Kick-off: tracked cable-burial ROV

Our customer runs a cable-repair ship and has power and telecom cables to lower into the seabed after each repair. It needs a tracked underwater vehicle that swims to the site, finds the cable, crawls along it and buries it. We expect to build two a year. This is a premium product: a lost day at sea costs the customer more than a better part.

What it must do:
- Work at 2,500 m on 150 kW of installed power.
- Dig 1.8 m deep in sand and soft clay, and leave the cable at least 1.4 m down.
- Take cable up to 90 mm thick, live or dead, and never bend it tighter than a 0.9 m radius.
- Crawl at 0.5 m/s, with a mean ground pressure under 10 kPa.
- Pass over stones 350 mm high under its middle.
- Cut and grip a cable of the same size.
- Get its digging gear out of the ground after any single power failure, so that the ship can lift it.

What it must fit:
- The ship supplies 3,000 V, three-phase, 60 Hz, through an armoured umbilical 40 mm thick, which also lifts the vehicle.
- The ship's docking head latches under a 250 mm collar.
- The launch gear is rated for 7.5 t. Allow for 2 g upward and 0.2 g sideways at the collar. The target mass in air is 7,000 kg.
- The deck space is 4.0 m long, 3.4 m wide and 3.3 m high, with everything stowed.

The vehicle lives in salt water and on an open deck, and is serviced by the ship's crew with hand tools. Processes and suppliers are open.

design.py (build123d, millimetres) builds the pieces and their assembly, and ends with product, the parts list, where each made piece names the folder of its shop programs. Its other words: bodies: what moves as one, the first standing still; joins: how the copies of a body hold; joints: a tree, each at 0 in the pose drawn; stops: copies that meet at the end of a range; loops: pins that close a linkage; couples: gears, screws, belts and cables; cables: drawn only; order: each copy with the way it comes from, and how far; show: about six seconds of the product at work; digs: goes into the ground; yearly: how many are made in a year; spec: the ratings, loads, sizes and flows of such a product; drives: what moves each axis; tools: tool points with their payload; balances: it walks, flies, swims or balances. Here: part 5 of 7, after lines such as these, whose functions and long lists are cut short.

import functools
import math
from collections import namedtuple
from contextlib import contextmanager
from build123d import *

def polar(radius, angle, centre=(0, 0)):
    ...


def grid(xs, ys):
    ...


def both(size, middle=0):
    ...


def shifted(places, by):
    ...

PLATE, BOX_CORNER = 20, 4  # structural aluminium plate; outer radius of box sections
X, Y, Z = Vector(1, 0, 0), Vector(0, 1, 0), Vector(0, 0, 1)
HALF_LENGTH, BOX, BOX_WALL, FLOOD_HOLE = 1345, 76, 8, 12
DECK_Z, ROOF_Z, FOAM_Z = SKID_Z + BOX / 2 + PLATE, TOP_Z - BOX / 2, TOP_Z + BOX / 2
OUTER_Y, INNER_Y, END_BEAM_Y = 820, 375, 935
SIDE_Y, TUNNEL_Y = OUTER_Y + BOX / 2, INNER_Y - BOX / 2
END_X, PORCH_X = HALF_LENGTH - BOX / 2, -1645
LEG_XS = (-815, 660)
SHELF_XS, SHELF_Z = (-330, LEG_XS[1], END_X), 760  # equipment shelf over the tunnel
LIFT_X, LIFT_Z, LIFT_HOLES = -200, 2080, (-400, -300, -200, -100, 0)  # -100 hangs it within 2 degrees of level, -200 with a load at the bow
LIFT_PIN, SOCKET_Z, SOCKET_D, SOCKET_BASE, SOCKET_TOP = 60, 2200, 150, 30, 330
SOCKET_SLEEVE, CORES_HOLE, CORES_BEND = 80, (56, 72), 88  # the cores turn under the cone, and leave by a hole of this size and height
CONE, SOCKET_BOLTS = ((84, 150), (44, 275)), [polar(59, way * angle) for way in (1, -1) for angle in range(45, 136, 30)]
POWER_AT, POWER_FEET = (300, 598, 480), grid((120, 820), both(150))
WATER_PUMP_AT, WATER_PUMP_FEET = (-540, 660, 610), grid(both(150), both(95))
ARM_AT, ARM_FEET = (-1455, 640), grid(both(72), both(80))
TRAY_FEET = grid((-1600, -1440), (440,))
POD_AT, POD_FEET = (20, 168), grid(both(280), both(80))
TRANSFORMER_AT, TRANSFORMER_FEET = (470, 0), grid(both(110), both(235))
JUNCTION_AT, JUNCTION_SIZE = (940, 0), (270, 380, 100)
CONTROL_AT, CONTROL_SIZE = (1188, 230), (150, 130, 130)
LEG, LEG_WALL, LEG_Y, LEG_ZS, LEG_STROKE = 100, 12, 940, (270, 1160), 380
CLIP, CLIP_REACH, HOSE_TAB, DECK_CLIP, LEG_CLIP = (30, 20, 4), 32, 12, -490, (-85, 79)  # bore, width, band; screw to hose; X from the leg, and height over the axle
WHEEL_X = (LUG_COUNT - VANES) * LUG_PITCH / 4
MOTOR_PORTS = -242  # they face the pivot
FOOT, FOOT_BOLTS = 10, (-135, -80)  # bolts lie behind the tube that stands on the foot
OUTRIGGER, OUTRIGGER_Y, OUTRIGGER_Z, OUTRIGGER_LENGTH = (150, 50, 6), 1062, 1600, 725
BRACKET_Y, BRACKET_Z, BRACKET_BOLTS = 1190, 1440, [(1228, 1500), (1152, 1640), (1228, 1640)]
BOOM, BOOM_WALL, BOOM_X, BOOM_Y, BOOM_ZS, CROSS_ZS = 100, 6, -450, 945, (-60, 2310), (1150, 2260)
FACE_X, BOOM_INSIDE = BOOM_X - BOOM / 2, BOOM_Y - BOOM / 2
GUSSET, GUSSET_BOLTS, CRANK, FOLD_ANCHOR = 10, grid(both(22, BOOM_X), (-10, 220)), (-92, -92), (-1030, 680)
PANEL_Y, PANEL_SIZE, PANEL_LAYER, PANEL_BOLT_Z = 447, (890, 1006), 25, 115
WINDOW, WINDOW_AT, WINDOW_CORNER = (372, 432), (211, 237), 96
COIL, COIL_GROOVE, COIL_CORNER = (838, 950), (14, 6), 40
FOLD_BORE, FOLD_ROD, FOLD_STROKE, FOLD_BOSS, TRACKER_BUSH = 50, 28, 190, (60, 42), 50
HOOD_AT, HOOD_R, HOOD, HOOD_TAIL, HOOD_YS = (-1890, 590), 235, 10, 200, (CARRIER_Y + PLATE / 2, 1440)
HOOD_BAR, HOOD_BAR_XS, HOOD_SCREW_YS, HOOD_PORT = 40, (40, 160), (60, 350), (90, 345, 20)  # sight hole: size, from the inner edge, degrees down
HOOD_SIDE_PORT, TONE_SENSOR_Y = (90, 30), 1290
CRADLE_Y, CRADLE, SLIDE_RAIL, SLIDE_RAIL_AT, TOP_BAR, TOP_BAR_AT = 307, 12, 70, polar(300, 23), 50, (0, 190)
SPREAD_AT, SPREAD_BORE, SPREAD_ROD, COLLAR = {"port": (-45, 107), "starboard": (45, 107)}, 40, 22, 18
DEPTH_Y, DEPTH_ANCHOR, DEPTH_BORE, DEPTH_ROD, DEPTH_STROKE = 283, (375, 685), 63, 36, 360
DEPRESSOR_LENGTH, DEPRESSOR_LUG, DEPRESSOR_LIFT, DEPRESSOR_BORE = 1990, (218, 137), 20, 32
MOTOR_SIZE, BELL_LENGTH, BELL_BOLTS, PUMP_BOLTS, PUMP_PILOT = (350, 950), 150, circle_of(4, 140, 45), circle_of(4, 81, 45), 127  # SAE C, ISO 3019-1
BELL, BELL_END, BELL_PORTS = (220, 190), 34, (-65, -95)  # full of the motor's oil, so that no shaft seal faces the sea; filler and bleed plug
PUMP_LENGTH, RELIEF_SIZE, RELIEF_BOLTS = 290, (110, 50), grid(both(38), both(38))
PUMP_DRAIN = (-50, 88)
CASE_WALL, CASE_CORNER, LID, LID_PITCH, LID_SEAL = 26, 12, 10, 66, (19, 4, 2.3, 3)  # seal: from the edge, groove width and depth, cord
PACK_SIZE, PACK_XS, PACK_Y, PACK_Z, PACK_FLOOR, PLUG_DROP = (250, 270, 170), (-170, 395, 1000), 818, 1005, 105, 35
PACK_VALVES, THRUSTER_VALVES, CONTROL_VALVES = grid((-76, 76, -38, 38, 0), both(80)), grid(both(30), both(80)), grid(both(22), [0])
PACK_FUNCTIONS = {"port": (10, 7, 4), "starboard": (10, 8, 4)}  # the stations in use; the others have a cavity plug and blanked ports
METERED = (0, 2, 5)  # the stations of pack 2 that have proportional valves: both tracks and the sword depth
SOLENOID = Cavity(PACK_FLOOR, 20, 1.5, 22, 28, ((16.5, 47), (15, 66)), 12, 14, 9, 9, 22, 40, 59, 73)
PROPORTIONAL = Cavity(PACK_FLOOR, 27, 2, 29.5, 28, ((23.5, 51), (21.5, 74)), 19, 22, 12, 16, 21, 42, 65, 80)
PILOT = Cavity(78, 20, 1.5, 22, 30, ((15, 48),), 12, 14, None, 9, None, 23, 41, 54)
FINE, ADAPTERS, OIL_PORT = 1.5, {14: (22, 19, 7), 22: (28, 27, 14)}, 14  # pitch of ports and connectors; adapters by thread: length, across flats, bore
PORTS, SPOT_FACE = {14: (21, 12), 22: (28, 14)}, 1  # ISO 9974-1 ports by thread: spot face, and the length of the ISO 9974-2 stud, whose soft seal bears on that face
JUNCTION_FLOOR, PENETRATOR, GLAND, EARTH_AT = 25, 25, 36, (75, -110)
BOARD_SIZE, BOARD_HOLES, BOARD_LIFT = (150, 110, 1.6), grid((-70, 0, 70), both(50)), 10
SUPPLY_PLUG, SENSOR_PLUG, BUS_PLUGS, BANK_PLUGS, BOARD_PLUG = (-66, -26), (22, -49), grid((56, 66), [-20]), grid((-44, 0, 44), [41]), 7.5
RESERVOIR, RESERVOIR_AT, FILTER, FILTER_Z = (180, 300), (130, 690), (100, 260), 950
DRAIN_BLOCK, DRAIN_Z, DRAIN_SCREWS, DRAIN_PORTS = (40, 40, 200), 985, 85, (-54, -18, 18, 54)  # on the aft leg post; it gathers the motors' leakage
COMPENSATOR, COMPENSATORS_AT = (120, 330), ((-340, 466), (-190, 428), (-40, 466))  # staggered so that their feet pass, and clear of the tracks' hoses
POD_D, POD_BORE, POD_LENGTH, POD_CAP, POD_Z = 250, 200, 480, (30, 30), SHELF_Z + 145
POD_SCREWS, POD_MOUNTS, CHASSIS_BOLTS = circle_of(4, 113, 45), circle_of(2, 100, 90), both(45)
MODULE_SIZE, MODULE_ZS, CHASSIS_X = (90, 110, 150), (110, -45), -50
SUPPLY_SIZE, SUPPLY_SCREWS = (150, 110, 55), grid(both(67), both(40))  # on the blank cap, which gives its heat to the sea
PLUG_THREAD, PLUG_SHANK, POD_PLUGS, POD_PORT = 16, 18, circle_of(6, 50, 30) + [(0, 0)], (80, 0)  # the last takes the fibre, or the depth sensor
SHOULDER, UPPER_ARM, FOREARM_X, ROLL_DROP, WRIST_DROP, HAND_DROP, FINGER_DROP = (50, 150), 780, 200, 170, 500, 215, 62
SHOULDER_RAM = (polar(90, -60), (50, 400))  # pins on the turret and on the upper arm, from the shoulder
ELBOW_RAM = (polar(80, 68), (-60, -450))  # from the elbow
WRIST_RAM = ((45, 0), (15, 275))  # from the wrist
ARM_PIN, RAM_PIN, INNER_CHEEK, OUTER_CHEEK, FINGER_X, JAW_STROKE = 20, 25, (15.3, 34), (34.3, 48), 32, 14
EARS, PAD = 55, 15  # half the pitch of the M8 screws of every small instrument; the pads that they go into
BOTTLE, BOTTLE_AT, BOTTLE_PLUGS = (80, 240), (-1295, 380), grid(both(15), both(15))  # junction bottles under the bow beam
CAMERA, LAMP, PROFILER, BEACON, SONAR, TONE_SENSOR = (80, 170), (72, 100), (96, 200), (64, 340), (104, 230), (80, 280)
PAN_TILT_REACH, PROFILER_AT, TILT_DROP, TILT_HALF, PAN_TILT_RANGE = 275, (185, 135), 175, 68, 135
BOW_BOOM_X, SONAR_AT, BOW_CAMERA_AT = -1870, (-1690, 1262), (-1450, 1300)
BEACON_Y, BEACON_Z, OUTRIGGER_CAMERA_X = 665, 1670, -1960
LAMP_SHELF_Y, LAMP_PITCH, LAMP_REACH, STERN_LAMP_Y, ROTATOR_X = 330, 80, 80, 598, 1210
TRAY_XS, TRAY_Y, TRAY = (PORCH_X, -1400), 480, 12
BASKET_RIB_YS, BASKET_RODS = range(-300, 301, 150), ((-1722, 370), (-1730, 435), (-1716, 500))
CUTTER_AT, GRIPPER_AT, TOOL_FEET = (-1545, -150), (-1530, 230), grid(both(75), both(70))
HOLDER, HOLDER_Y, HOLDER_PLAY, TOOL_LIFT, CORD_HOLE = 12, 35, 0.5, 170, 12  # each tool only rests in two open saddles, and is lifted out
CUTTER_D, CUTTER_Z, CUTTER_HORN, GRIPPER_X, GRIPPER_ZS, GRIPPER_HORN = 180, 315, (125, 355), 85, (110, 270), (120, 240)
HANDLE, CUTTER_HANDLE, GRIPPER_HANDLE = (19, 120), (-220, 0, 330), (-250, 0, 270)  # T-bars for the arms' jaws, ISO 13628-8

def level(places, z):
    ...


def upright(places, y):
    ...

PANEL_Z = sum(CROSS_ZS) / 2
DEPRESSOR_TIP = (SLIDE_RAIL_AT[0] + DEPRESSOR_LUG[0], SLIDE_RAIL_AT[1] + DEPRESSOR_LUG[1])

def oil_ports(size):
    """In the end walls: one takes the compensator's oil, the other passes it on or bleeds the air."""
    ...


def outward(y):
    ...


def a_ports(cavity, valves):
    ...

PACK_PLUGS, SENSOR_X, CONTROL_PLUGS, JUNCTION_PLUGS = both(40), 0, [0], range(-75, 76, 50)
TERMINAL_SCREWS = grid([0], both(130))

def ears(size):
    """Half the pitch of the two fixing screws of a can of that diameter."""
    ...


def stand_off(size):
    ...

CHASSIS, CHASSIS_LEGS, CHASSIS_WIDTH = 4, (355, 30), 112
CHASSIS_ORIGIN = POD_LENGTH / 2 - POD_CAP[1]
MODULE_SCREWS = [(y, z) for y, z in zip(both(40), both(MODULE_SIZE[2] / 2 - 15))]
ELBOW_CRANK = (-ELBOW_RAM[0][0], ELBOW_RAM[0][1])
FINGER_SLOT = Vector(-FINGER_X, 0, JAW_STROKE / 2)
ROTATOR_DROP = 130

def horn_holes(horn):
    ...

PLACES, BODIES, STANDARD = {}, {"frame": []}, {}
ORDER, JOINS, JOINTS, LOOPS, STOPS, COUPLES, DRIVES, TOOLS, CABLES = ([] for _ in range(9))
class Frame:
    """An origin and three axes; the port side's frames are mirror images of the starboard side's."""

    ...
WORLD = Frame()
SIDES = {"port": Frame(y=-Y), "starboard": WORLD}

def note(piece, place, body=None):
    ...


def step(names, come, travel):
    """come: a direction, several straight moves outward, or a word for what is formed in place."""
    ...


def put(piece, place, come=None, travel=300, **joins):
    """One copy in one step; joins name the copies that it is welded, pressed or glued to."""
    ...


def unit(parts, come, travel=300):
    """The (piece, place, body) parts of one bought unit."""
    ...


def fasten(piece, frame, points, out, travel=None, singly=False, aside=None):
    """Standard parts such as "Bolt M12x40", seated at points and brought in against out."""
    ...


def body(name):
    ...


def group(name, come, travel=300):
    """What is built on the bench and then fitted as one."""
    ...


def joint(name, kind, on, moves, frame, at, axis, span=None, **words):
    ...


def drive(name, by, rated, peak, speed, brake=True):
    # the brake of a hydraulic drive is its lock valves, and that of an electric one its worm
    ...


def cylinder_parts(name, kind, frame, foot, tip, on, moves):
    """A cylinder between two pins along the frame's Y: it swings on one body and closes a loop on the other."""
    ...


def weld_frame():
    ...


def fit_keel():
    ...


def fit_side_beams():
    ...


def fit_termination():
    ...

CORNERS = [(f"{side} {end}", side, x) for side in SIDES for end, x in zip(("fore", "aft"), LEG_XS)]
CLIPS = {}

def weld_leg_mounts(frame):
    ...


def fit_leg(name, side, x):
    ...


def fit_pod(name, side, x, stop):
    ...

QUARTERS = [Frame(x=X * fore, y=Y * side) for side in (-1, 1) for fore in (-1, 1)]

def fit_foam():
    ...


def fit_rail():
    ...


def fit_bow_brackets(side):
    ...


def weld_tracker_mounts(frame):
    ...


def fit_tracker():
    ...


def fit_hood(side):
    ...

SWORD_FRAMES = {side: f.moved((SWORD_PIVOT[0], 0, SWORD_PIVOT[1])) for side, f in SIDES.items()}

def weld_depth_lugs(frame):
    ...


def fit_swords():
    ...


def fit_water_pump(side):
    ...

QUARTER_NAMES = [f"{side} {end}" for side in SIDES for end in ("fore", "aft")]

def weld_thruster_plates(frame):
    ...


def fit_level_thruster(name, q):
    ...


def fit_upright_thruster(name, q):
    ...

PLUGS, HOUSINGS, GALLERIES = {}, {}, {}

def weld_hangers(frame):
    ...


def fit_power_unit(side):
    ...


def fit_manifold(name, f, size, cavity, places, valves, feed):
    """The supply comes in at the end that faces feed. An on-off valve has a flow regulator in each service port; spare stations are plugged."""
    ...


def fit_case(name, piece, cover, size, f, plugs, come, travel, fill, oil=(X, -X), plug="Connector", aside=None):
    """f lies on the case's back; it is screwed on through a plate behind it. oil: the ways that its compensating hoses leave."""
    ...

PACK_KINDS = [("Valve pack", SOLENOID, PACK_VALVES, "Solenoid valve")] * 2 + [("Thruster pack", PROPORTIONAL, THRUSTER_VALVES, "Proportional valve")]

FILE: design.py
def fit_valve_pack(side, k):
    out, name, (piece, cavity, places, valve) = SIDES[side].way(Y), f"{side} valve pack {k + 1}", PACK_KINDS[k]
    f = Frame(SIDES[side].point((PACK_XS[k], PACK_Y, PACK_Z)), Z.cross(out), Z, out)

    def fill():
        valves = ["Metering valve" if k == 1 and n in METERED else valve for n in range(PACK_FUNCTIONS[side][k])]
        fit_manifold(name, f, PACK_SIZE, cavity, places, valves, X * outward(RESERVOIR_AT[0] - PACK_XS[k]))
        step([note("Board spacer", f.axial(at)) for at in level(BOARD_HOLES, PACK_FLOOR)], out, 80)
        put("Driver board", f.axial((0, 0, PACK_FLOOR + BOARD_LIFT), Z, X), out, 80)
        fasten("Screw M3x20", f, level(BOARD_HOLES, PACK_FLOOR + BOARD_LIFT + BOARD_SIZE[2]), Z)
    fit_case(name, piece, "Valve pack", PACK_SIZE, f, (*PACK_PLUGS, SENSOR_X) if cavity is SOLENOID else PACK_PLUGS, out, 300, fill, aside=Y * -130)


def fit_can(piece, size, f, foot, up, axis, at=0, room=40):
    """A can whose foot lies at that point of a plate that faces up; returns the frame of its middle."""
    own = Frame(f.point(Vector(foot) + up * stand_off(size) - axis * at), f.way(up), f.way(axis).cross(f.way(up)), f.way(axis))
    put(piece, own.axial((0, 0, 0), Z, X), f.way(up), room)
    fasten("Screw M8x20", own, [(8 - stand_off(size), y, at) for y in both(ears(size))], X, room, singly=True)
    return own


def fit_pod_housing(side, modules, fitting):
    f = Frame(SIDES[side].point((*POD_AT, POD_Z)), Z, Y, -X)
    end, name = POD_LENGTH / 2, f"{side} electronics"
    with group(name, -X, 1900):
        put("Pod tube", f.axial((0, 0, 0), Z, X))
        for piece, out in (("Pod blank cap", -Z), ("Pod plug cap", Z)):
            with group(f"{side} {piece.lower()}", f.way(out), 480):
                put(piece, f.axial(out * end, out, X))
                put("Pod seal", f.axial(out * (end - 10.5), out), "opened")
                if out == -Z:
                    put("Power supply", f.axial((0, 0, -CHASSIS_ORIGIN), Z, X), f.way(Z), 30)
                    fasten("Screw M6x16", f, level(SUPPLY_SCREWS, CHASSIS - CHASSIS_ORIGIN), Z, 70)
                else:
                    step([note("Connector", f.axial(at)) for at in level(POD_PLUGS, end + POD_CAP[0])], f.way(Z), 25)
                    put(fitting, f.axial((*POD_PORT, end + POD_CAP[0])), f.way(Z), 25)
                    put("Pod chassis", f.axial((CHASSIS_X, 0, CHASSIS_ORIGIN), X, Z), f.way(-Z), 30)
                    fasten("Screw M6x16", f, [(CHASSIS_X - 20, y, CHASSIS_ORIGIN - CHASSIS) for y in CHASSIS_BOLTS], -Z)
                    ring_z = CHASSIS_ORIGIN - CHASSIS_LEGS[0] + PLATE / 2
                    put("Chassis ring", f.axial((0, 0, ring_z), Z, X), f.way(-Z), 30)
                    fasten("Screw M6x16", f, [(CHASSIS_X, y, ring_z) for y in CHASSIS_BOLTS], X)
                    for module_piece, middle in zip(modules, MODULE_ZS):
                        put(module_piece, f.axial((CHASSIS_X, 0, middle), Z, X), f.way(X), 30)
                        fasten("Screw M6x12", f, [(CHASSIS_X - CHASSIS, way * y, middle + z) for y, z in MODULE_SCREWS for way in (1, -1)], -X)
            fasten("Screw M6x40", f, level(POD_SCREWS, out.Z * (end + POD_CAP[0])), out)
            put("Pod stand", f.axial(out * (end + POD_CAP[0] + PLATE / 2), out, X), f.way(out), 60)
            fasten("Bolt M10x35", f, level(POD_MOUNTS, out.Z * (end + POD_CAP[0] + PLATE)), out)
    fasten("Bolt M10x40", SIDES[side], level(shifted(POD_FEET, POD_AT), SHELF_Z - PLATE), -Z)
    HOUSINGS[name] = f
    PLUGS[name] = [(f.point(at), f.way(Z)) for at in level([*POD_PLUGS, POD_PORT], end + POD_CAP[0] + 40)]


def fit_shelf_units():
    fit_pod_housing("port", ["Card stack"], "Fibre penetrator")
    fit_pod_housing("starboard", ["Card stack", "Gyro"], "Depth sensor")
    put("Transformer", Pos(*TRANSFORMER_AT, SHELF_Z), X, 1100)
    fasten("Bolt M12x35", WORLD, level(shifted(TRANSFORMER_FEET, TRANSFORMER_AT), SHELF_Z + 15), Z)
    f = WORLD.moved((*JUNCTION_AT, SHELF_Z))

    def terminals():
        put("Terminal block", f.axial((0, 0, JUNCTION_FLOOR), Z, X), Z, 80)
        fasten("Screw M6x20", f, level(TERMINAL_SCREWS, JUNCTION_FLOOR + 10), Z)
        put("Earth lug", f.axial((*EARTH_AT, JUNCTION_FLOOR), Z, X), Z, 80)
        fasten("Screw M6x12", f, level([EARTH_AT], JUNCTION_FLOOR + 1.5), Z)
    fit_case("termination box", "Termination box", "Termination box", JUNCTION_SIZE, f, JUNCTION_PLUGS, X, 600, terminals, [-X], "Penetrator")
    put("Gland", f.axial((0, 0, JUNCTION_SIZE[2] + LID)), Z, 15)
    for side, s in SIDES.items():
        f, name = Frame(s.point((*CONTROL_AT, SHELF_Z)), s.way(Y).cross(Z), s.way(Y), Z), f"{side} pump control"
        fit_case(name, "Pump control", "Pump control", CONTROL_SIZE, f, CONTROL_PLUGS, Z, 200, lambda: fit_manifold(name, f, CONTROL_SIZE, PILOT, CONTROL_VALVES, ["Pilot valve"] * 2, -X), [X])


def fit_oil_service(side):
    f, (x, z) = SIDES[side], RESERVOIR_AT
    fit_can("Reservoir", RESERVOIR, f, (x, SIDE_Y, z + 40), Y, Z, 40)
    put("Drain manifold", f.axial((LEG_XS[1], OUTER_Y - BOX / 2, DRAIN_Z), Z, -Y), [f.way(Y * -40), X * -300])
    fasten("Bolt M8x55", f, [(LEG_XS[1], OUTER_Y - BOX / 2 - DRAIN_BLOCK[0], at) for at in both(DRAIN_SCREWS, DRAIN_Z)], -Y, aside=X * -300)
    fit_can("Oil filter", FILTER, f, (x, SIDE_Y - PLATE, FILTER_Z), -Y, Z, room=110)
    return [fit_can("Compensator", COMPENSATOR, f, at, Y, Z, -40) for at in upright(COMPENSATORS_AT, SIDE_Y + PLATE)]


def fit_arm(side):
    base = Frame(SIDES[side].point((*ARM_AT, DECK_Z)), -X, -Y, Z)
    shoulder = base.moved((SHOULDER[0], 0, SHOULDER[1]))
    elbow = shoulder.moved((0, 0, UPPER_ARM))
    roll, wrist = elbow.moved((FOREARM_X, 0, -ROLL_DROP)), elbow.moved((FOREARM_X, 0, -WRIST_DROP))
    hand = wrist.moved((0, 0, -HAND_DROP))
    links = [("Arm base", base.moved((0, 0, PLATE / 2)), None), ("Arm turret", base, "turret"), ("Upper arm", shoulder, "upper arm"), ("Arm elbow", elbow, "elbow"),
             ("Forearm", roll, "forearm"), ("Arm wrist", wrist, "wrist"), ("Arm hand", hand, "hand"), ("Jaw piston", hand, "jaw")]
    bodies = [f"{side} {link}" if link else "frame" for _, _, link in links]
    parts = [(piece, f.axial((0, 0, 0), Z, X), name) for (piece, f, _), name in zip(links, bodies)]
    axes = [("azimuth", base, Z, (-60, 60), 900, 30), ("shoulder", shoulder, Y, (0, 120), 1600, 30), ("elbow", elbow, -Y, (0, 120), 1000, 30),
            ("forearm roll", roll, Z, (-135, 135), 300, 45), ("wrist bend", wrist, -Y, (-60, 60), 400, 45), ("wrist roll", hand, Z, None, 200, 210)]
    for k, (name, f, axis, span, _, _) in enumerate(axes):
        joint(f"{side} {name}", "hinge", bodies[k], bodies[k + 1], f, (0, 0, 0), axis, span)
    joint(f"{side} jaw", "slide", bodies[6], bodies[7], hand, (0, 0, 0), -Z, (0, JAW_STROKE))
    for name, f, (tip, foot), on, moves, kind, rod in (("shoulder", shoulder, SHOULDER_RAM, 2, 1, "Arm", "Shoulder"), ("elbow", elbow, (ELBOW_CRANK, ELBOW_RAM[1]), 2, 3, "Arm", "Elbow"), ("wrist", wrist, WRIST_RAM, 4, 5, "Wrist", "Wrist")):
        shell, piston = cylinder_parts(f"{side} {name} ram", f"{kind} cylinder", f, *upright([foot, tip], 0), bodies[on], bodies[moves])
        parts += [shell, (f"{rod} cylinder rod", *piston[1:])]
    for k in (1, 2):
        f = hand.moved((0, 0, 0), Axis.Z, 180 * k).moved((FINGER_X, 0, -FINGER_DROP))
        parts.append(("Arm finger", f.axial((0, 0, 0), Z, X), f"{side} finger {k}"))
        joint(f"{side} finger {k}", "hinge", bodies[6], f"{side} finger {k}", f, (0, 0, 0), -Y)
        LOOPS.append({"between": [f"{side} finger {k}", bodies[7]], "type": "slot", "at": f.point(FINGER_SLOT), "axis": f.way(Y), "along": f.way(FINGER_SLOT.normalized())})
    names = unit(parts, -X, 500)
    fasten("Bolt M12x40", base, level(ARM_FEET, PLATE), Z)
    for (name, _, _, _, torque, speed), by in zip(axes, (names[0:2], names[8:10], names[10:12], names[3:5], names[12:14], names[5:7])):
        drive(f"{side} {name}", by, torque, round(1.15 * torque), speed)
    drive(f"{side} jaw", names[6:8], 14000, 16000, 10)
    TOOLS.append({"on": names[6], "at": hand.point((0, 0, -FINGER_DROP - 90)), "payload_kg": 65})
    return base, shoulder, elbow, roll, wrist


def weld_instrument_mounts(frame):
    bow, stern = frame["end"][-END_X], frame["end"][END_X]
    boom = put("Bow boom", WORLD.flat((0, 0, ROOF_Z - PLATE / 2)), -Z, 50, weld=bow)
    put("Bow gusset", WORLD.flat((0, 0, 0), X, Z), -X, 50, weld=[boom, bow])
    put("Rotator shelf", WORLD.flat((0, 0, ROOF_Z - PLATE / 2)), -Z, 50, weld=stern)
    for f in SIDES.values():
        put("Instrument pad", f.flat((*BOTTLE_AT, ROOF_Z - PAD / 2)), -Z, 50, weld=bow)
        put("Beacon post", f.flat((-HALF_LENGTH - PAD / 2, BEACON_Y, 0), Y, Z), -X, 50, weld=bow)
        put("Lamp shelf", f.flat((-HALF_LENGTH, LAMP_SHELF_Y, FOAM_Z - PLATE / 2), -X, Y), -X, 50, weld=bow)
        put("Lamp shelf", f.flat((HALF_LENGTH, STERN_LAMP_Y, ROOF_Z - PLATE / 2), -X, Y), -Z, 50, weld=stern)


def fit_tilt_load(f, name, outboard, room=40):
    with body(name):
        return [fit_can(piece, size, f, out * TILT_HALF, out, -Z, room=room) for piece, size, out in (("Camera", CAMERA, -outboard), ("Lamp", LAMP, outboard))]


def fit_pan_tilt(name, f, tilt, outboard=Y):
    """Hung under f, its screws across the vehicle; the camera looks down and ahead by tilt."""
    shaft = f.moved((0, 0, -TILT_DROP), Axis.Y, tilt)
    parts = unit([("Pan base", f.axial((0, 0, 0), Z, Y), "frame"), ("Pan head", f.axial((0, 0, 0), Z, X), f"{name} pan"), ("Tilt shaft", shaft.axial((0, 0, 0), Z, X), f"{name} tilt")], -Z, 50)
    fasten("Screw M8x20", f, level(grid([0], both(EARS)), -8), -Z)
    for k, (axis, on, frame, about) in enumerate((("pan", "frame", f, Z), ("tilt", f"{name} pan", shaft, Y))):
        joint(f"{name} {axis}", "hinge", on, f"{name} {axis}", frame, (0, 0, 0), about, both(PAN_TILT_RANGE))
        drive(f"{name} {axis}", parts[k:k + 2], 50, 60, 20)
    return [f, *fit_tilt_load(shaft, f"{name} tilt", outboard)]


def fit_instruments():
    found = {"bow pan-tilt": fit_pan_tilt("bow", WORLD.moved((BOW_BOOM_X, 0, ROOF_Z - PLATE)), 40, -Y),
             "sonar": fit_can("Sonar", SONAR, WORLD, *upright([SONAR_AT], -PLATE / 2), -Y, Z),
             "bow camera": fit_can("Camera", CAMERA, WORLD, *upright([BOW_CAMERA_AT], PLATE / 2), Y, -X),
             "boom camera": SIDES["port"].moved((OUTRIGGER_CAMERA_X, OUTRIGGER_Y - OUTRIGGER[1] / 2 + 5, OUTRIGGER_Z + OUTRIGGER[0] / 2 + PAD))}
    put("Boom camera", found["boom camera"].axial((0, 0, 0), Z, X), Z, 40)
    fasten("Screw M8x20", found["boom camera"], level(grid(both(EARS), [0]), 8), Z, singly=True)
    for side, f in SIDES.items():
        face = -HALF_LENGTH - FOOT
        found[side, "pan-tilt"] = fit_pan_tilt(side, f.moved((face - PAN_TILT_REACH, BRACKET_Y, BRACKET_Z)), 10)
        found[side, "profiler"] = fit_can("Profiler", PROFILER, f, (face - PROFILER_AT[0], BRACKET_Y + PROFILER_AT[1], BRACKET_Z + 12), Z, X, 35)
        found[side, "bottle"] = fit_can("Junction bottle", BOTTLE, f, (*BOTTLE_AT, ROOF_Z - PAD), -Z, Y, room=110)
        fit_can("Beacon", BEACON, f, (-HALF_LENGTH - PAD, BEACON_Y, BEACON_Z), -X, Z)
        found[side, "tone"] = fit_can("Tone sensor", TONE_SENSOR, f, (HOOD_AT[0] + HOOD_BAR_XS[0] - HOOD_BAR / 2 - 12, TONE_SENSOR_Y, HOOD_AT[1]), -X, Z)
        found[side, "bow lamps"] = [fit_can("Lamp", LAMP, f, (-HALF_LENGTH - LAMP_REACH, y, FOAM_Z - PLATE), -Z, -X) for y in both(LAMP_PITCH, LAMP_SHELF_Y)]
        found[side, "stern lamps"] = [fit_can("Lamp", LAMP, f, (HALF_LENGTH - LAMP_REACH, y, ROOF_Z - PLATE), -Z, X) for y in both(LAMP_PITCH, STERN_LAMP_Y)]
    f = WORLD.moved((ROTATOR_X, 0, ROOF_Z - PLATE))
    shaft = f.moved((0, 0, -ROTATOR_DROP), Axis.Y, -80)
    drive("rotator", unit([("Rotator", f.axial((0, 0, 0), Z, X), "frame"), ("Rotator shaft", shaft.axial((0, 0, 0), Z, X), "rotator")], X, 300), 50, 60, 20)
    fasten("Screw M8x20", f, level(grid(both(EARS), [0]), -8), -Z, aside=Y * 60)
    joint("rotator", "hinge", "frame", "rotator", shaft, (0, 0, 0), Y, both(90))
    found["rotator"] = [f, *fit_tilt_load(shaft, "rotator", Y, 110)]
    return found


HOLDERS = {name: WORLD.moved((*at, DECK_Z + TRAY)) for name, at in (("gripper", GRIPPER_AT), ("cutter", CUTTER_AT))}


def fit_tools():
    with group("tool tray", -X, 400):
        tray = put("Tool tray", WORLD.flat((0, 0, DECK_Z + TRAY / 2)))
        ribs = [put("Basket rib", WORLD.flat((0, y, 0), X, Z), -X, 50, weld=tray) for y in BASKET_RIB_YS]
        for at in upright(BASKET_RODS, 0):
            put("Basket rod", WORLD.axial(at, Y), Y, 660, weld=[ribs[0], ribs[-1]])
    for f in SIDES.values():
        fasten("Bolt M12x30", f, level(TRAY_FEET, DECK_Z + TRAY), Z)
    saddles = {}
    for name, f in HOLDERS.items():
        with group(f"{name} holder", [Z * 280, X * -500]):
            foot = put("Holder foot", f.flat((0, 0, HOLDER / 2)))
            saddles[name] = [put(f"{name.capitalize()} saddle", f.flat((0, y, 0), X, Z), Z, 50, weld=foot) for y in both(HOLDER_Y)]
        fasten("Bolt M10x25", f, level(TOOL_FEET, HOLDER), Z)
    for name, f in HOLDERS.items():
        put(f"Cable {name}", f.axial((0, 0, 0), Z, X), [Z * TOOL_LIFT, X * -500], rests=saddles[name])


WELDED = weld_frame()
for weld in (weld_leg_mounts, weld_tracker_mounts, weld_depth_lugs, weld_thruster_plates, weld_hangers, weld_instrument_mounts):
    weld(WELDED)
fit_keel()
fit_shelf_units()
fit_swords()
for side in SIDES:
    fit_water_pump(side)
    fit_power_unit(side)
fit_side_beams()
ROCK_STOPS = [fit_leg(*corner) for corner in CORNERS]
for side, k in grid(SIDES, range(len(PACK_XS))):
    fit_valve_pack(side, k)
COMPENSATORS = {side: fit_oil_service(side) for side in SIDES}
THRUSTERS = {f"{name} thruster": fit_level_thruster(f"{name} thruster", q) for name, q in zip(QUARTER_NAMES, QUARTERS)}
fit_foam()
THRUSTERS |= {f"{name} lift thruster": fit_upright_thruster(f"{name} lift thruster", q) for name, q in zip(QUARTER_NAMES, QUARTERS)}
fit_rail()
fit_tools()
for side in SIDES:
    fit_bow_brackets(side)
INSTRUMENTS = fit_instruments()
TRACKER = fit_tracker()
ARMS = {side: fit_arm(side) for side in SIDES}
for side in SIDES:
    fit_hood(side)
PODS = {corner[0]: fit_pod(*corner, stop) for corner, stop in zip(CORNERS, ROCK_STOPS)}
fit_termination()


# ---- Hoses and cables. A function's two or three hoses are spiral-wrapped, and drawn as one
# A thruster takes 52.5 L/min: its A and B hoses have a 12.7 bore (6.9 m/s, and 7 bar lost to the farthest), and share their wrap with its drain
THRUSTER_HOSE, THRUSTER_WRAP, DRAIN_LINE, DRAIN_MAIN, SHOCK_CORD = ((d, "black rubber") for d in (22, 46, 12, 26, 8))

OIL_LINE, PILOT_LINE, TWIN_HOSE, BIG_HOSE, SUCTION_HOSE = ((d, "black rubber") for d in (16, 10, 20, 30, 38))
POWER_CABLE, HARNESS, LEAD, RED_LEAD, TEAL_LEAD = (22, "#b8451f rubber"), (18, "black rubber"), (10, "black rubber"), (10, "#e2432e rubber"), (10, "#1f7f86 rubber")
CORD, POWER_CORD, FEED_WIRE, SWITCHED_WIRE = (5, "black rubber"), (6, "#b8451f rubber"), (2, "red plastic"), (2, "blue plastic")  # the cords have up to eight cores; those of 24 V and 120 V are 1.5 mm2
UMBILICAL, CORES, EARTH_WIRE, SENSOR_LEAD = (40, "#55575c rubber"), (26, "black rubber"), (4, "#9ab52e plastic"), (6, "black rubber")
CONE_Z = SOCKET_Z + CONE[0][1]

# Where each lies on its way, for starboard; a fourth entry names the moving link that it goes with; but for the bow loops
# A track's hoses have 60 of slack between their clips on deck and leg, so that they bow by 100 at most and stay 150 off the ground; they cross the leg between axle and rock stop
# Each tool's hoses have a service loop of 1.1 m behind the tray, on a rubber tie that lets go when the arm takes the tool
# Each arm's bundle hangs in a bight behind its shoulder, and each pan-tilt's leads in loops, which pay out as the joints turn
WAYS = {
    "suction": [(100, 720, 680), (60, 640, 660)],
    "pressure": [(-130, 640, 650), (90, 750, 720)],
    "pack 1 supply": [(70, 930, 1070)],
    "pack 1 return": [(-380, 930, 950), (-320, 880, 840), (-90, 880, 820), (-40, 890, 850), (0, 970, 930)],
    "pack 2 supply": [(150, 1000, 1080), (160, 990, 970)],
    "pack 2 return": [(530, 940, 860), (450, 930, 820), (260, 890, 830), (220, 920, 1010), (200, 970, 1000)],
    "pack 3 supply": [(300, 670, 1070), (400, 590, 1010), (480, 580, 990), (700, 640, 990)],
    "pack 3 return": [(1120, 700, 870), (760, 720, 760), (420, 780, 720)],
    "control supply": [(280, 610, 1190), (550, 500, 1180), (690, 430, 1020), (790, 330, 820)],
    "control return": [(1340, 260, 780), (1260, 330, 780), (1020, 460, 760), (810, 630, 730), (590, 780, 730), (290, 1010, 870), (210, 970, 910)],
    "water pump feed": [(0, 710, 1050), (-90, 760, 910), (-310, 750, 840), (-460, 560, 820)],
    "water pump return": [(-160, 690, 550)],
    "water pump pilot": [(1050, 310, 700), (860, 350, 760), (610, 310, 800), (350, 330, 810), (120, 350, 800), (-270, 390, 760)],
    "pump stroke": [(950, 340, 690), (650, 440, 670), (370, 510, 670), (60, 570, 660)],
    "case oil 2": [(620, 1020, 1010)],
    "case oil 3": [(1210, 540, 950), (1260, 330, 920), (1340, 260, 870)],
    "port compensator": [(-180, 925, 720), (-100, 820, 715), (185, 735, 720), (360, 520, 740), (510, 320, 790), (660, 130, 800)],
    "fore thruster": [(725, 455, 1015), (345, 735, 1160), (95, 740, 1155), (-105, 730, 1110), (-405, 775, 1105), (-510, 775, 1070), (-725, 690, 985), (-900, 720, 965),
                      (-1080, 890, 970)],
    "fore lift thruster": [(520, 460, 920), (230, 515, 950), (135, 495, 975), (-50, 345, 1070), (-230, 265, 1060), (-555, 125, 1035), (-965, 5, 1020), (-1005, 0, 1385),
                           (-885, 0, 1700), (-900, 30, 2095), (-880, 200, 2215), (-810, 715, 2115), (-755, 990, 2065)],
    "fore track": [(340, 550, 810), (205, 475, 750), (-200, 445, 800), (-605, 475, 925), (-945, 655, 835), (-1260, 700, 685), (-1400, 815, 570), (-1420, 875, 415), (-1385, 885, 330)],
    "fore leg": [(410, 630, 1130), (390, 640, 1200), (200, 710, 1180), (-120, 720, 1150), (-390, 830, 1140), (-600, 1020, 1140), (-760, 1070, 1150), (-800, 1030, 1180)],
    "aft thruster": [(1035, 480, 780), (1220, 475, 655), (1325, 660, 700), (1185, 835, 890), (1170, 935, 940)],
    "aft lift thruster": [(920, 170, 1100), (965, 20, 1200), (1055, 0, 1450), (1015, 0, 1840), (1015, 5, 2005), (985, 75, 2100), (945, 190, 2125), (855, 695, 2035), (765, 930, 2070)],
    "aft track": [(425, 545, 790), (350, 745, 605), (145, 840, 585), (40, 820, 455), (60, 845, 340)],
    "aft leg": [(240, 660, 940), (350, 800, 990), (510, 750, 1030), (550, 830, 1100), (540, 960, 1150), (600, 1010, 1170)],
    "sword depth": [(120, 460, 1080), (-230, 390, 1030), (-520, 320, 1050)],
    "port spacing": [(210, 580, 960), (-120, 430, 930), (-470, 300, 870), (-690, 150, 700)],
    "fold": [(-400, 750, 810), (-850, 770, 790)],
    "cutter": [(-540, 640, 920), (-700, 570, 830), (-950, 450, 720), (-1200, 400, 720), (-1280, 360, 860), (-1290, 230, 980), (-1300, 70, 900), (-1310, 70, 720), (-1320, 220, 640),
               (-1335, 350, 740), (-1350, 330, 900), (-1360, 200, 900), (-1350, 150, 720)],
    "arm": [(-1000, 700, 900), (-1170, 730, 720), (-1230, 720, 440), (-1340, 740, 370), (-1480, 780, 470), (-1510, 830, 660, "upper arm")],
    "arm azimuth": [(-1340, 540, 430, "upper arm")],
    "arm shoulder": [(-1620, 540, 830, "upper arm")],
    "arm elbow": [(-1350, 540, 740, "upper arm")],
    "arm forearm": [(-1520, 510, 1220, "upper arm"), (-1620, 510, 1310, "elbow"), (-1740, 510, 1220, "elbow"), (-1760, 490, 1160, "elbow"), (-1720, 500, 1100, "elbow")],
    "arm wrist bend": [(-1780, 550, 960, "forearm")],
    "pod supply": [(380, 130, 1110), (260, 70, 1100), (-150, 90, 1050), (-320, 80, 1060), (-370, 150, 990)],
    "valve bus 1": [(-230, 610, 880)],
    "valve bus 2": [(-70, 930, 790), (40, 930, 860), (160, 990, 890), (250, 990, 840), (310, 960, 790)],
    "valve bus 3": [(660, 760, 810)],
    "valve bus 4": [(1130, 650, 850), (1210, 290, 910), (1240, 120, 940), (1210, 60, 880)],
    "bow harness": [(-500, 180, 980), (-730, 220, 1010), (-920, 330, 1020), (-1220, 610, 1070)],
    "side pan-tilt": [(-1230, 750, 1110), (-1240, 850, 1100), (-1360, 920, 1140), (-1380, 1080, 1360)],
    "side camera": [(-1580, 1290, 1380), (-1460, 1250, 1320), (-1450, 1120, 1330), (-1550, 1070, 1400, "tilt")],
    "side lamp": [(-1530, 1120, 1340), (-1560, 1340, 1330), (-1520, 1370, 1210), (-1630, 1380, 1140, "tilt"), (-1760, 1360, 1180, "tilt"), (-1760, 1330, 1330, "tilt")],
    "profiler": [(-1860, 1270, 1350), (-1960, 1310, 1400), (-1960, 1330, 1500), (-1860, 1330, 1580), (-1750, 1330, 1560)],
    "bow lamp 1": [(-1340, 120, 1100)],
    "bow lamp 2": [(-1330, 570, 1090), (-1380, 560, 1060), (-1390, 500, 1050), (-1340, 460, 1110)],
    "stern lamp 1": [(-320, 150, 990), (-190, 210, 1060), (770, 250, 1050), (960, 330, 1180)],
    "tone sensor": [(-1020, 730, 630), (-1230, 900, 560), (-1440, 980, 470), (-1900, 980, 440)],
    "coil trunk": [(-350, 210, 870), (-1340, 740, 960), (-1560, 830, 900), (-1820, 860, 930, "tracker"), (-1990, 860, 1060, "tracker"), (-2110, 860, 1410, "tracker"),
                   (-2150, 860, 1600, "tracker"), (-2170, 720, 1690, "tracker"), (-2180, 360, 1800, "tracker")],
    "transformer": [(650, 300, 1060), (570, 210, 1120)],
    "fibre": [(740, 410, 810), (540, 420, 810), (170, 370, 840), (-200, 310, 880), (-330, 270, 910)],
    "boom camera": [(-1250, 660, 1210), (-1280, 570, 1400), (-1280, 430, 1320), (-1280, 290, 1400), (-1280, 290, 1560), (-1290, 430, 1640), (-1290, 570, 1560), (-1290, 570, 1400),
                    (-1300, 430, 1320), (-1300, 290, 1400), (-1300, 290, 1560), (-1300, 430, 1640), (-1440, 650, 1680), (-1400, 800, 1720), (-1430, 940, 1710), (-1700, 1030, 1700)],
    "rotator": [(1070, 420, 1120), (1060, 80, 1110)],
    "starboard compensator": [(-180, 930, 720), (-105, 815, 730), (175, 675, 730), (355, 430, 785)],
    "starboard spacing": [(140, 550, 930), (-230, 360, 910), (-460, 260, 910), (-830, 230, 840), (-960, 230, 870)],
    "gripper": [(-220, 650, 1000), (-480, 745, 860), (-770, 745, 710), (-1020, 550, 630), (-1210, 440, 700), (-1280, 410, 860), (-1290, 280, 980), (-1300, 120, 900), (-1310, 120, 720),
                (-1320, 270, 640), (-1335, 400, 740), (-1350, 390, 900), (-1360, 270, 920), (-1360, 230, 750)],
    "depressor": [(220, 600, 1110), (-130, 420, 1020), (-480, 230, 900), (-690, 130, 800)],

    "starboard motor": [(1060, -320, 870), (1130, -290, 950), (1100, -20, 910), (1090, 220, 850), (1070, 340, 820)],
    "fixed camera": [(-1370, 170, 1210), (-1310, 130, 1290)],
    "bow camera": [(-1860, 190, 1060), (-1830, 230, 900), (-1740, 180, 840), (-1690, 130, 960, "bow tilt"), (-1740, 120, 1060, "bow tilt")],
    "bow lamp": [(-1880, -300, 1020), (-1900, -440, 820), (-1900, -340, 640), (-1880, -150, 660, "bow tilt"), (-1860, -170, 800, "bow tilt"), (-1760, -140, 860, "bow tilt"),
                 (-1730, -120, 960, "bow tilt")],
    "rotator camera": [(1070, 60, 1040, "rotator")],
    "rotator lamp": [(1080, -60, 1050, "rotator")],
    "relief": [(-140, 740, 500)],
    "bell oil": [(330, 600, 700)],
    "port depth bypass": [(385, 560, 1055), (85, 370, 1110), (-305, 160, 1025), (-495, -150, 995), (-600, -260, 1015)],
    "starboard depth bypass": [(315, 605, 1205), (205, 385, 1180), (-365, 180, 995), (-460, -45, 1030), (-595, -265, 980)],
    "port fold bypass": [(-250, 555, 1105), (-465, 240, 1030), (-555, -200, 930), (-715, -600, 900), (-980, -770, 900), (-1130, -900, 860)],
    "starboard fold bypass": [(-250, 560, 1100), (-450, 250, 980), (-530, -200, 880), (-720, -600, 895), (-980, -770, 900), (-1130, -900, 860)],
    "thruster drain 1": [(790, 755, 935)],
    "thruster drain 2": [(795, 750, 1025)],
    "thruster drain 3": [(815, 690, 910)],
    "thruster drain 4": [(820, 685, 1040)],
    "track drain 1": [(530, 725, 975)],
    "track drain 2": [(540, 720, 965)],
    "water pump drain": [(-380, 450, 760), (0, 520, 840), (400, 660, 860), (550, 750, 920)],
    "drain main": [(630, 730, 775), (510, 700, 725), (395, 795, 680), (320, 930, 680)],
    "pump drain": [(150, 640, 700), (295, 720, 690), (355, 840, 620), (310, 930, 590)],
    "motor compensator": [(-25, 930, 740), (-5, 850, 795), (25, 735, 790), (300, 680, 760), (560, 610, 740)],
    "cores": [*upright([polar(CORES_BEND, angle, (LIFT_X + CORES_BEND, CONE_Z)) for angle in (210, 240, 270)], 0), (-20, 0, 2250), (160, 0, 2190), (520, 0, 1780), (860, 0, 1330), (940, 0, 1160), (940, 0, 1000)],
}


def end(frame, at, out, link="frame"):
    return link, frame.point(at), frame.way(out)


def tail(frame, size, link="frame"):
    return end(frame, (0, 0, -size[1] / 2), -Z, link)


def plugs(name):
    return [("frame", *plug) for plug in sorted(PLUGS[name], key=lambda plug: (round(plug[0].X), round(plug[0].Z), abs(plug[0].Y)))]


def lay(name, side, kind, start, finish):
    def owner(link="frame"):
        return f"{side} {link}" if f"{side} {link}" in BODIES else link
    way = [[owner(*at[3:]), SIDES[side].point(at[:3])] for at in WAYS.get(name, [])]
    CABLES.append({"d": kind[0], "finish": kind[1], "through": [[owner(start[0]), *start[1:]], *way, [owner(finish[0]), finish[1], -finish[2]]]})


def lay_sensed(name, side, kind, pack, start, finish):
    """A cylinder's hoses, and the lead of its stroke transducer: from the pack's middle connector under the pack, and on in their wrap."""
    lay(name, side, kind, start, finish)
    f, (x, y, _) = HOUSINGS[pack], (HOUSINGS[pack].way(axis).dot(start[1] - HOUSINGS[pack].origin) for axis in (X, Y, Z))
    gap, low = x - math.copysign(19, x), -PACK_SIZE[1] / 2
    under = [(SENSOR_X, low - 75, PACK_FLOOR - 5), (SENSOR_X, low - 75, 0), (gap, low - 20, -45), (gap, y - 45, -45)]
    CABLES.append({"d": SENSOR_LEAD[0], "finish": SENSOR_LEAD[1], "through": [list(plugs(pack)[1]), *(["frame", f.point(at)] for at in under), *CABLES[-1]["through"]]})


def wire(frame, kind, start, leaving, way, finish, arriving, link="frame"):
    CABLES.append({"d": kind[0], "finish": kind[1], "through": [[*end(frame, start, leaving, link)], *([link, frame.point(at)] for at in way), [*end(frame, finish, arriving, link)]]})


def barrel_port(frame, foot, tip, y, bore, out, link, along=75):
    foot, tip = (Vector(p) for p in upright([foot, tip], y))
    line = (tip - foot).normalized()
    out = (out - line * out.dot(line)).normalized()
    return end(frame, foot + line * along + out * (bore / 2 + 5), out, link)


def link_hose(d, *through):
    CABLES.append({"d": d, "finish": OIL_LINE[1], "through": [list(at) for at in through]})


def oil_end(name, size, way):
    """The tip of a case's compensating adapter that faces that way."""
    f = HOUSINGS[name]
    return next(end(f, at + out * ADAPTERS[OIL_PORT][0], out) for at, out in oil_ports(size) if f.way(out) == way)


def gallery_tees(name, d, leaving):
    """A bight joins the two galleries of a kind; returns the tees in the pressure and in the tank bight."""
    f, mouths, tees = HOUSINGS[name], GALLERIES[name], []
    for (low, out), (high, _) in zip(mouths[::2], mouths[1::2]):
        tees.append(("frame", f.point((low + high) / 2 + out * 55), f.way(leaving)))
        link_hose(d, end(f, low, out), tees[-1][:2], end(f, high, -out))
    return tees


def lay_oil_supply(side):
    s, (x, z), control = SIDES[side], RESERVOIR_AT, f"{side} pump control"
    tank_y, filter_y, head_z, head_r = SIDE_Y + stand_off(RESERVOIR), SIDE_Y - PLATE - stand_off(FILTER), FILTER_Z + FILTER[1] / 2 + 15, FILTER[0] / 2 + 8
    pump, water, tank_top = s.moved(Vector(POWER_AT) - X * BELL_LENGTH), s.moved(WATER_PUMP_AT), z + RESERVOIR[1] / 2 + 12
    supplies = [end(s, (x + dx, filter_y + dy, head_z), (dx / head_r, dy / head_r, 0)) for dx, dy in (polar(head_r, angle) for angle in (120, 60, -30, -80, 220))]
    returns = [end(s, (x + dx, tank_y + dy, tank_top), Z) for dx, dy in ((-55, 20), (55, 20), (45, -40))]
    large_returns = [end(s, (*polar(RESERVOIR[0] / 2, angle, (x, tank_y)), z - drop), (*polar(1, angle), 0)) for angle, drop in ((-50, 70), (-130, 70), (-120, 125))]
    lay("suction", side, SUCTION_HOSE, end(s, (x, tank_y - RESERVOIR[0] / 2, z - 70), -Y), end(pump, (-110, 0, 95), Z))
    relief, face = pump.moved(-X * (PUMP_LENGTH + RELIEF_SIZE[1] / 2)), RELIEF_SIZE[0] / 2
    lay("relief", side, BIG_HOSE, end(relief, Y * face, Y), large_returns[2])
    lay("pressure", side, BIG_HOSE, end(relief, Z * face, Z), end(s, (x, filter_y, FILTER_Z - FILTER[1] / 2), -Z))
    for k, (kind, bight, leaving, tank) in enumerate(((OIL_LINE, 14, Z, returns[0]), (OIL_LINE, 14, Z, returns[1]), (BIG_HOSE, 22, -Z, large_returns[0]))):
        feed, drain = gallery_tees(f"{side} valve pack {k + 1}", bight, leaving)
        lay(f"pack {k + 1} supply", side, kind, supplies[k], feed)
        lay(f"pack {k + 1} return", side, kind, drain, tank)
    inlet, outlet = (end(HOUSINGS[control], *mouth) for mouth in GALLERIES[control])
    lay("control supply", side, PILOT_LINE, supplies[3], inlet)
    lay("control return", side, PILOT_LINE, outlet, returns[2])
    lay("water pump feed", side, BIG_HOSE, supplies[4], end(water, (0, -190, 70), Z))
    lay("water pump return", side, BIG_HOSE, end(water, (70, -190, 0), X), large_returns[1])
    speed, stroke = (end(s, (CONTROL_AT[0] + dx, CONTROL_AT[1], SHELF_Z + SPOT_FACE - ADAPTERS[PILOT.port][0]), -Z) for dx, _ in CONTROL_VALVES)
    lay("water pump pilot", side, PILOT_LINE, speed, end(water, (0, -220, 70), Z))
    lay("pump stroke", side, PILOT_LINE, stroke, end(pump, (-230, 0, 130), Z))
    cases = [oil_end(f"{side} valve pack {k}", PACK_SIZE, way) for k in (1, 2, 3) for way in (-X, X)] + [oil_end(control, CONTROL_SIZE, X)]
    for k, (start, finish) in enumerate(zip(cases[1::2], cases[2::2])):
        lay(f"case oil {k + 1}", side, PILOT_LINE, start, finish)
    cans = [end(can_frame, (0, 0, COMPENSATOR[1] / 2 + 20), Z) for can_frame in COMPENSATORS[side]]
    high_volts = oil_end("termination box", JUNCTION_SIZE, -X) if side == "port" else end(s, (TRANSFORMER_AT[0], 205, SHELF_Z + 120), Y)
    lay("case compensator", side, PILOT_LINE, cans[0], cases[0])
    lay(f"{side} compensator", side, PILOT_LINE, cans[1], high_volts)
    lay("motor compensator", side, PILOT_LINE, cans[2], end(s.moved(POWER_AT), (300, 0, MOTOR_SIZE[0] / 2 - 12), Z))
    lay("bell oil", side, PILOT_LINE, end(s.moved(POWER_AT), (100, 0, MOTOR_SIZE[0] / 2 - 12), Z), end(s.moved(POWER_AT), (BELL_PORTS[0], 0, BELL[0] / 2 + ADAPTERS[OIL_PORT][0]), Z))


def service_pairs(side, k, bundled=()):
    """A tail from port A and one from port B of each valve; returns where the pairs, or those of a bundle, are wrapped together."""
    f, (_, cavity, places, _) = HOUSINGS[f"{side} valve pack {k + 1}"], PACK_KINDS[k]
    used, tip, wraps = places[:PACK_FUNCTIONS[side][k]], SPOT_FACE - ADAPTERS[cavity.port][0], []
    (d, _), length = (THRUSTER_HOSE, 90) if cavity is PROPORTIONAL else (PILOT_LINE, 60)
    for n, ports in enumerate(zip(used, a_ports(cavity, used))):
        wraps.append(end(f, (0, 0, -190) if n in bundled else (Vector(ports[0]) + ports[1]) / 2 + Z * (tip - length), -Z))
        for x, y in ports:
            link_hose(d, end(f, (x, y, tip), -Z), wraps[-1])
    return wraps


def lay_drains(side, thrusters, tracks):
    """Each motor's drain leaves its wrap behind the valve pack; the oil pump's case has a line of its own."""
    s, (deep, wide, long), (x, z) = SIDES[side], DRAIN_BLOCK, RESERVOIR_AT
    manifold, tank = s.moved((LEG_XS[1], OUTER_Y - (BOX + deep) / 2, DRAIN_Z)), (x, SIDE_Y + stand_off(RESERVOIR))
    aft, fore = ([end(manifold, out * (wide / 2 + 15) + Z * at, out) for at in DRAIN_PORTS] for out in (X, -X))
    for k, (wrap, inlet) in enumerate(zip(thrusters, (aft[1], aft[2], aft[0], aft[3]))):
        lay(f"thruster drain {k + 1}", side, DRAIN_LINE, (*wrap[:2], -X), inlet)
    for k, (wrap, inlet) in enumerate(zip(tracks, (fore[2], fore[1]))):
        lay(f"track drain {k + 1}", side, DRAIN_LINE, (*wrap[:2], X), inlet)
    lay("water pump drain", side, OIL_LINE, end(s.moved(WATER_PUMP_AT), (50, -220, 50), (1, 0, 1)), fore[0])
    main, case = (end(s, (tank[0] + RESERVOIR[0] / 2, tank[1], z - drop), X) for drop in (0, 110))
    lay("drain main", side, DRAIN_MAIN, end(manifold, (0, 0, -long / 2 - 20), -Z), main)
    lay("pump drain", side, DRAIN_MAIN, end(s.moved(POWER_AT), (PUMP_DRAIN[0] - BELL_LENGTH, 0, PUMP_DRAIN[1]), Z), case)


def lay_track_hose(side, name, start):
    (on_deck, on_leg), corner = CLIPS[f"{side} {name}"], f"{side} {name}"
    lay(f"{name} track", side, BIG_HOSE, start, ("frame", on_deck, -X))
    link, port, out = end(PODS[corner], (WHEEL_X - 52, MOTOR_PORTS, 0), -X, f"{corner} pod")
    link_hose(BIG_HOSE[0], ("frame", on_deck, X), (f"{corner} leg", on_leg, X), (f"{corner} leg", on_leg - X * 1.5 * LEG_CLIP[0], X), (link, port, -out))


def stow_tools():
    """A shock cord over the cutter's barrel and one over the gripper's handle hold them for the launch, until the arm flicks them off."""
    y, top = HOLDER_Y + PLATE / 2, CUTTER_Z + CUTTER_D / 2
    (x, z), _ = horn_holes(CUTTER_HORN)
    wire(HOLDERS["cutter"], SHOCK_CORD, (x, y, z), (0, 1, 1), [(0.75 * x, y, top - 18), (0, y, top + 5), (-0.75 * x, y, top - 18)], (-x, y, z), (0, -1, -1))
    (x, z), _ = horn_holes(GRIPPER_HORN)
    over = [(x, y + 12, z + 30), (x, 0, GRIPPER_HANDLE[2] + HANDLE[0] + 5), (x, -y - 12, z + 30)]
    wire(HOLDERS["gripper"], SHOCK_CORD, (x, y, z), (0, 1, 1), over, (x, -y, z), (0, 1, -1))


def lay_hoses(side):
    s, sword, other = SIDES[side], SWORD_FRAMES[side], next(other for other in SIDES if other != side)
    crank = tuple(TRACKER[side].point((CRANK[0], 0, CRANK[1])))[::2]
    bow, middle, stern = service_pairs(side, 0, range(2, 9)), service_pairs(side, 1), service_pairs(side, 2)
    first, second = (f"{side} valve pack {k}" for k in (1, 2))
    for k, (name, x) in enumerate(zip(("fore", "aft"), LEG_XS)):
        swims, lifts = THRUSTERS[f"{side} {name} thruster"], THRUSTERS[f"{side} {name} lift thruster"]
        inboard = math.copysign(1, swims.way(Y).dot(s.way(-Y)))
        lay(f"{name} thruster", side, THRUSTER_WRAP, stern[2 * k], end(swims, (-72, 36 * inboard, 300), Y * inboard))
        lay(f"{name} lift thruster", side, THRUSTER_WRAP, stern[2 * k + 1], end(lifts, (-77, 0, 345), Z))
        lay_track_hose(side, name, middle[2 * k])
        lay_sensed(f"{name} leg", side, OIL_LINE, second, middle[2 * k + 1], end(s, (x, LEG_Y + 14, LEG_ZS[1] + 10), Y))
    lay_sensed("sword depth", side, TWIN_HOSE, second, middle[5], barrel_port(sword, DEPTH_ANCHOR, SLIDE_RAIL_AT, DEPTH_Y, DEPTH_BORE, X, "depth barrel"))
    x, z = SPREAD_AT[other]
    lay_sensed(f"{side} spacing", side, OIL_LINE, second, middle[4], end(sword, (x, CRADLE_Y - 25, z + SPREAD_BORE / 2 + 5), Z, "cradle"))
    lay_sensed("fold", side, OIL_LINE, first, bow[0], barrel_port(s, FOLD_ANCHOR, crank, BOOM_Y, FOLD_BORE, Z, "fold barrel"))
    lay(f"{side} depth bypass", side, OIL_LINE, middle[6], barrel_port(SWORD_FRAMES[other], DEPTH_ANCHOR, SLIDE_RAIL_AT, DEPTH_Y, DEPTH_BORE, X, f"{other} depth barrel", 115))
    lay(f"{side} fold bypass", side, OIL_LINE, bow[9], barrel_port(SIDES[other], FOLD_ANCHOR, crank, BOOM_Y, FOLD_BORE, Z, f"{other} fold barrel", 115))
    lay_drains(side, stern, middle[:3:2])
    if side == "port":
        lay("cutter", side, OIL_LINE, bow[1], end(HOLDERS["cutter"], (CUTTER_D / 2, 0, CUTTER_Z), X))
        stow_tools()
    else:
        lay("gripper", side, OIL_LINE, bow[1], end(HOLDERS["gripper"], (55, 0, 360), X))
        lay_sensed("depressor", side, OIL_LINE, second, middle[7], barrel_port(sword, TOP_BAR_AT, DEPRESSOR_TIP, 0, DEPRESSOR_BORE, Z, "depressor barrel"))
    lay_arm_hoses(side, bow[2])


def lay_arm_hoses(side, gather):
    """A bundle to a block on the upper arm, and from there a pair to each actuator as far as the forearm's; the wrist's pairs start on the forearm."""
    base, shoulder, elbow, roll, wrist = (Frame(SIDES[side].point(f.origin), -X, SIDES[side].way(-Y)) for f in ARMS["starboard"])

    def block_port(z, y=1):
        return end(shoulder, (0, y * OUTER_CHEEK[1], z), Y * y, "upper arm")
    lay("arm", side, BIG_HOSE, gather, block_port(330, -1))
    lay("arm azimuth", side, PILOT_LINE, block_port(105), end(base, (-70, 0, 33), -X))
    lay("arm shoulder", side, PILOT_LINE, block_port(480), barrel_port(shoulder, *SHOULDER_RAM[::-1], 0, 50, X, "shoulder ram barrel"))
    lay("arm elbow", side, PILOT_LINE, block_port(255), barrel_port(elbow, ELBOW_RAM[1], ELBOW_CRANK, 0, 50, -X, "elbow ram barrel"))
    lay("arm forearm", side, TWIN_HOSE, block_port(640), end(elbow, (FOREARM_X, 70, -110), Y, "elbow"))
    lay("arm wrist bend", side, PILOT_LINE, end(roll, (0, OUTER_CHEEK[1], -40), Y, "forearm"), barrel_port(wrist, *WRIST_RAM[::-1], 0, 40, X, "wrist ram barrel"))
    lay("arm wrist roll", side, OIL_LINE, end(roll, (0, -OUTER_CHEEK[1], -60), -Y, "forearm"), end(wrist, (0, -60, -150), -Y, "wrist"))


def lay_pan_tilt(name, side, mount, camera, lamp, link, kinds, radius=42):
    for frame, size, kind, what, way in zip((camera, lamp), (CAMERA, LAMP), kinds, ("camera", "lamp"), (1, -1)):
        lay(f"{name} {what}", side, kind, end(mount, (0, way * radius, -45), Y * way), tail(frame, size, link))


def lay_cables(side):
    s, found, tracker = SIDES[side], INSTRUMENTS, TRACKER[side]
    pod, box, packs = plugs(f"{side} electronics"), plugs("termination box"), [plugs(f"{side} valve pack {k}")[n] for k in (1, 2, 3) for n in (0, -1)]
    bottle = [end(s, (BOTTLE_AT[0] + x, BOTTLE_AT[1] + way * (BOTTLE[1] / 2 + 25), ROOF_Z - PAD - stand_off(BOTTLE) + z), Y * way) for way in (1, -1) for x, z in BOTTLE_PLUGS]
    lay(f"{side} motor", side, POWER_CABLE, box[2 if side == "port" else 3], end(s.moved(POWER_AT), (MOTOR_SIZE[1] - 130, 0, 205), Z))
    lay("pod supply", side, HARNESS, end(s, (TRANSFORMER_AT[0] - 60, 150, SHELF_Z + 280), Z), pod[6])
    for k, (start, finish) in enumerate(zip([pod[2], *packs[1::2]], [*packs[::2], *plugs(f"{side} pump control")])):
        lay(f"valve bus {k + 1}", side, LEAD, start, finish)
    lay("oil level", side, SENSOR_LEAD, plugs(f"{side} valve pack 1")[1], end(s, (RESERVOIR_AT[0] - RESERVOIR[0] / 2, SIDE_Y + stand_off(RESERVOIR), RESERVOIR_AT[1] + 110), -X))
    lay("bow harness", side, HARNESS, pod[5], bottle[2])
    mount = found[side, "pan-tilt"][0]
    lay("side pan-tilt", side, HARNESS, bottle[3], end(mount, (42, 0, -45), X))
    lay_pan_tilt("side", side, *found[side, "pan-tilt"], "tilt", (LEAD, RED_LEAD))
    lay("profiler", side, HARNESS, end(mount, (-42, 0, -45), -X), tail(found[side, "profiler"], PROFILER))
    for k, (lamp, plug) in enumerate(zip(found[side, "bow lamps"], (bottle[7], bottle[1]))):
        lay(f"bow lamp {k + 1}", side, LEAD, plug, tail(lamp, LAMP))
    inner, outer = (tail(lamp, LAMP) for lamp in found[side, "stern lamps"])
    lay("stern lamp 1", side, LEAD, pod[4], inner)
    lay("stern lamp 2", side, LEAD, inner, outer)
    lay("tone sensor", side, LEAD, pod[0], tail(found[side, "tone"], TONE_SENSOR))
    splice, top = Vector(FACE_X + BOOM + 10, PANEL_Y - WINDOW_AT[0], CROSS_ZS[0] + 20), PANEL_Z + COIL[1] / 2
    lay("coil trunk", side, OIL_LINE, pod[1], end(tracker, splice, Y, "tracker"))
    for y in both(WINDOW_AT[0], PANEL_Y):
        drop = [(FACE_X + 2 * PANEL_LAYER + 8, y, top), (splice.X - 15, y, top - 45), (splice.X - 15, y, PANEL_Z), (splice.X, y, splice.Z + 170)]
        wire(tracker, LEAD, (FACE_X + PANEL_LAYER + COIL_GROOVE[1], y, top), X, drop, splice, -Z, "tracker")
    if side == "port":
        lay("transformer", side, POWER_CABLE, box[1], end(s, (TRANSFORMER_AT[0] + 60, 150, SHELF_Z + 280), Z))
        lay("fibre", side, LEAD, box[0], pod[7])
        lay("sonar", side, LEAD, bottle[5], tail(found["sonar"], SONAR))
        lay("boom camera", side, LEAD, bottle[0], end(found["boom camera"], (45, 0, 90), X))
        lay("rotator", side, LEAD, outer, end(found["rotator"][0], (-35, 0, -45), -X))
    else:
        lay("pod link", side, LEAD, pod[3], plugs("port electronics")[3])
        lay("fixed camera", side, LEAD, bottle[5], tail(found["bow camera"], CAMERA))
        lay("bow pan-tilt", side, HARNESS, bottle[4], end(found["bow pan-tilt"][0], (42, 0, -45), X))
        lay_pan_tilt("bow", side, *found["bow pan-tilt"], "bow tilt", (TEAL_LEAD, RED_LEAD))
        lay_pan_tilt("rotator", side, *found["rotator"], "rotator", (LEAD, LEAD), 35)
        lay("umbilical", side, UMBILICAL, end(s, (LIFT_X, 0, SOCKET_Z + 700), -Z), end(s, (LIFT_X, 0, CONE_Z), Z))
        lay("cores", side, CORES, end(s, (LIFT_X, 0, CONE_Z), -Z), end(s, (*JUNCTION_AT, SHELF_Z + JUNCTION_FLOOR + 34), Z))


def plug_tail(size, x):
    return Vector(x, PLUG_SHANK - size[1] / 2, size[2] - PLUG_DROP)


def wire_valve_packs(side):
    """The outer connectors carry 24 V and the bus, the middle one the sensors' loops; each bank of the board serves four valves."""
    # the switched wires of a valve's two coils are drawn as one
    top = PACK_FLOOR + BOARD_LIFT + BOARD_SIZE[2] + BOARD_PLUG
    for k, count in enumerate(PACK_FUNCTIONS[side]):
        f = HOUSINGS[f"{side} valve pack {k + 1}"]
        for x, bus in zip(PACK_PLUGS, BUS_PLUGS):
            start, gap = plug_tail(PACK_SIZE, x), math.copysign(57, x)
            for plug, z in ((SUPPLY_PLUG, start.Z + 6), (bus, start.Z)):
                wire(f, CORD, start, Y, [(x, -105, start.Z), *((gap, y, z) for y in (-92, -76, -60, -48)), (plug[0], plug[1] - 10, z)], (*plug, top), -Z)
        if PACK_KINDS[k][1] is SOLENOID:
            start = plug_tail(PACK_SIZE, SENSOR_X)
            wire(f, CORD, start, Y, [(4, -106, start.Z), *((19, y, start.Z) for y in (-94, -78, -62))], (*SENSOR_PLUG, top), -Z)
        for n, (x, y) in enumerate(PACK_KINDS[k][2][:count]):
            (at, row), way = BANK_PLUGS[n // 4], Y * math.copysign(1, y)
            for kind, pin, z in ((SWITCHED_WIRE, 5 * (n % 4 - 2), 44), (FEED_WIRE, 10, 38)):
                wire(f, kind, (at + pin, row, top), Z, [], Vector(x, y, PACK_FLOOR + z) - way * (19 if k == 2 else 15), way)
    plug, start = BANK_PLUGS[1], plug_tail(PACK_SIZE, max(PACK_PLUGS, key=lambda x: f.way(X * x).X))  # pack 3's second bank works the pump control
    wire(f, CORD, start, Y, [(math.copysign(57, start.X), y, start.Z + 14) for y in (-92, -60)] + [(plug[0], plug[1] - 15, start.Z + 14)], (*plug, top), -Z)
    for x, y in CONTROL_VALVES:
        start = plug_tail(CONTROL_SIZE, CONTROL_PLUGS[0])
        for kind, z in zip((SWITCHED_WIRE, FEED_WIRE), both(3, start.Z)):
            wire(HOUSINGS[f"{side} pump control"], kind, (start.X, start.Y, z), Y, [(start.X, start.Y + 12, z)], (x, y - 15, z), Y)


def wire_pod(side):
    """The supply takes 120 V from its connector, and feeds the valve bus, the lamps and the cards; every signal goes to the card stack."""
    f, cards, long = HOUSINGS[f"{side} electronics"], MODULE_ZS[0], MODULE_SIZE[2] / 2
    inside, free, supply = POD_LENGTH / 2 + POD_CAP[0] - PLUG_SHANK, CHASSIS_ORIGIN - 5, SUPPLY_SIZE[2] - CHASSIS_ORIGIN
    over = CHASSIS_X + MODULE_SIZE[0] + 15
    for x, y in POD_PLUGS:
        if x > 1:  # 120 V in, and the bow harness with its lamps
            wire(f, POWER_CORD, (x, y, inside), -Z, [(x, y, free), (over, y, cards + 40), (over, y, supply + 70)], (x, y, supply), -Z)
        elif abs(x) < 1 < abs(y):  # the valve bus, and the stern lamps
            beside = math.copysign(MODULE_SIZE[1] / 2 + 10, y)
            wire(f, POWER_CORD, (x, y, inside), -Z, [(x, y, free), (10, beside, cards + 45), (over, beside, cards - 60), (over, 0.8 * y, supply + 70)], (over - 5, 0.8 * y, supply), -Z)
        if (x, y) != max(POD_PLUGS, key=lambda at: (round(at[0]), at[1] * SIDES[side].way(Y).Y)):
            wire(f, CORD, (x, y, inside), -Z, [(x, y, free)], (CHASSIS_X + 25 + 22 * round((x + 25) / 30), 0.9 * y, cards + long - 6), -Z)
    wire(f, CORD, (*POD_PORT, inside), -Z, [(*POD_PORT, free), (POD_PORT[0] - 5, 0, cards + 60)], (over - 13, 0, cards + 30), -X)
    wire(f, CORD, (over - 15, 0, supply), Z, [(over, 0, supply + 60), (over + 10, 0, cards - 70)], (over - 13, 0, cards - 30), -X)
    if side == "starboard":
        wire(f, CORD, (over - 13, 15, cards - 50), X, [(over + 12, 15, cards - 90), (over + 12, 15, MODULE_ZS[1] + 50)], (over - 15, 15, MODULE_ZS[1] + 10), -X)
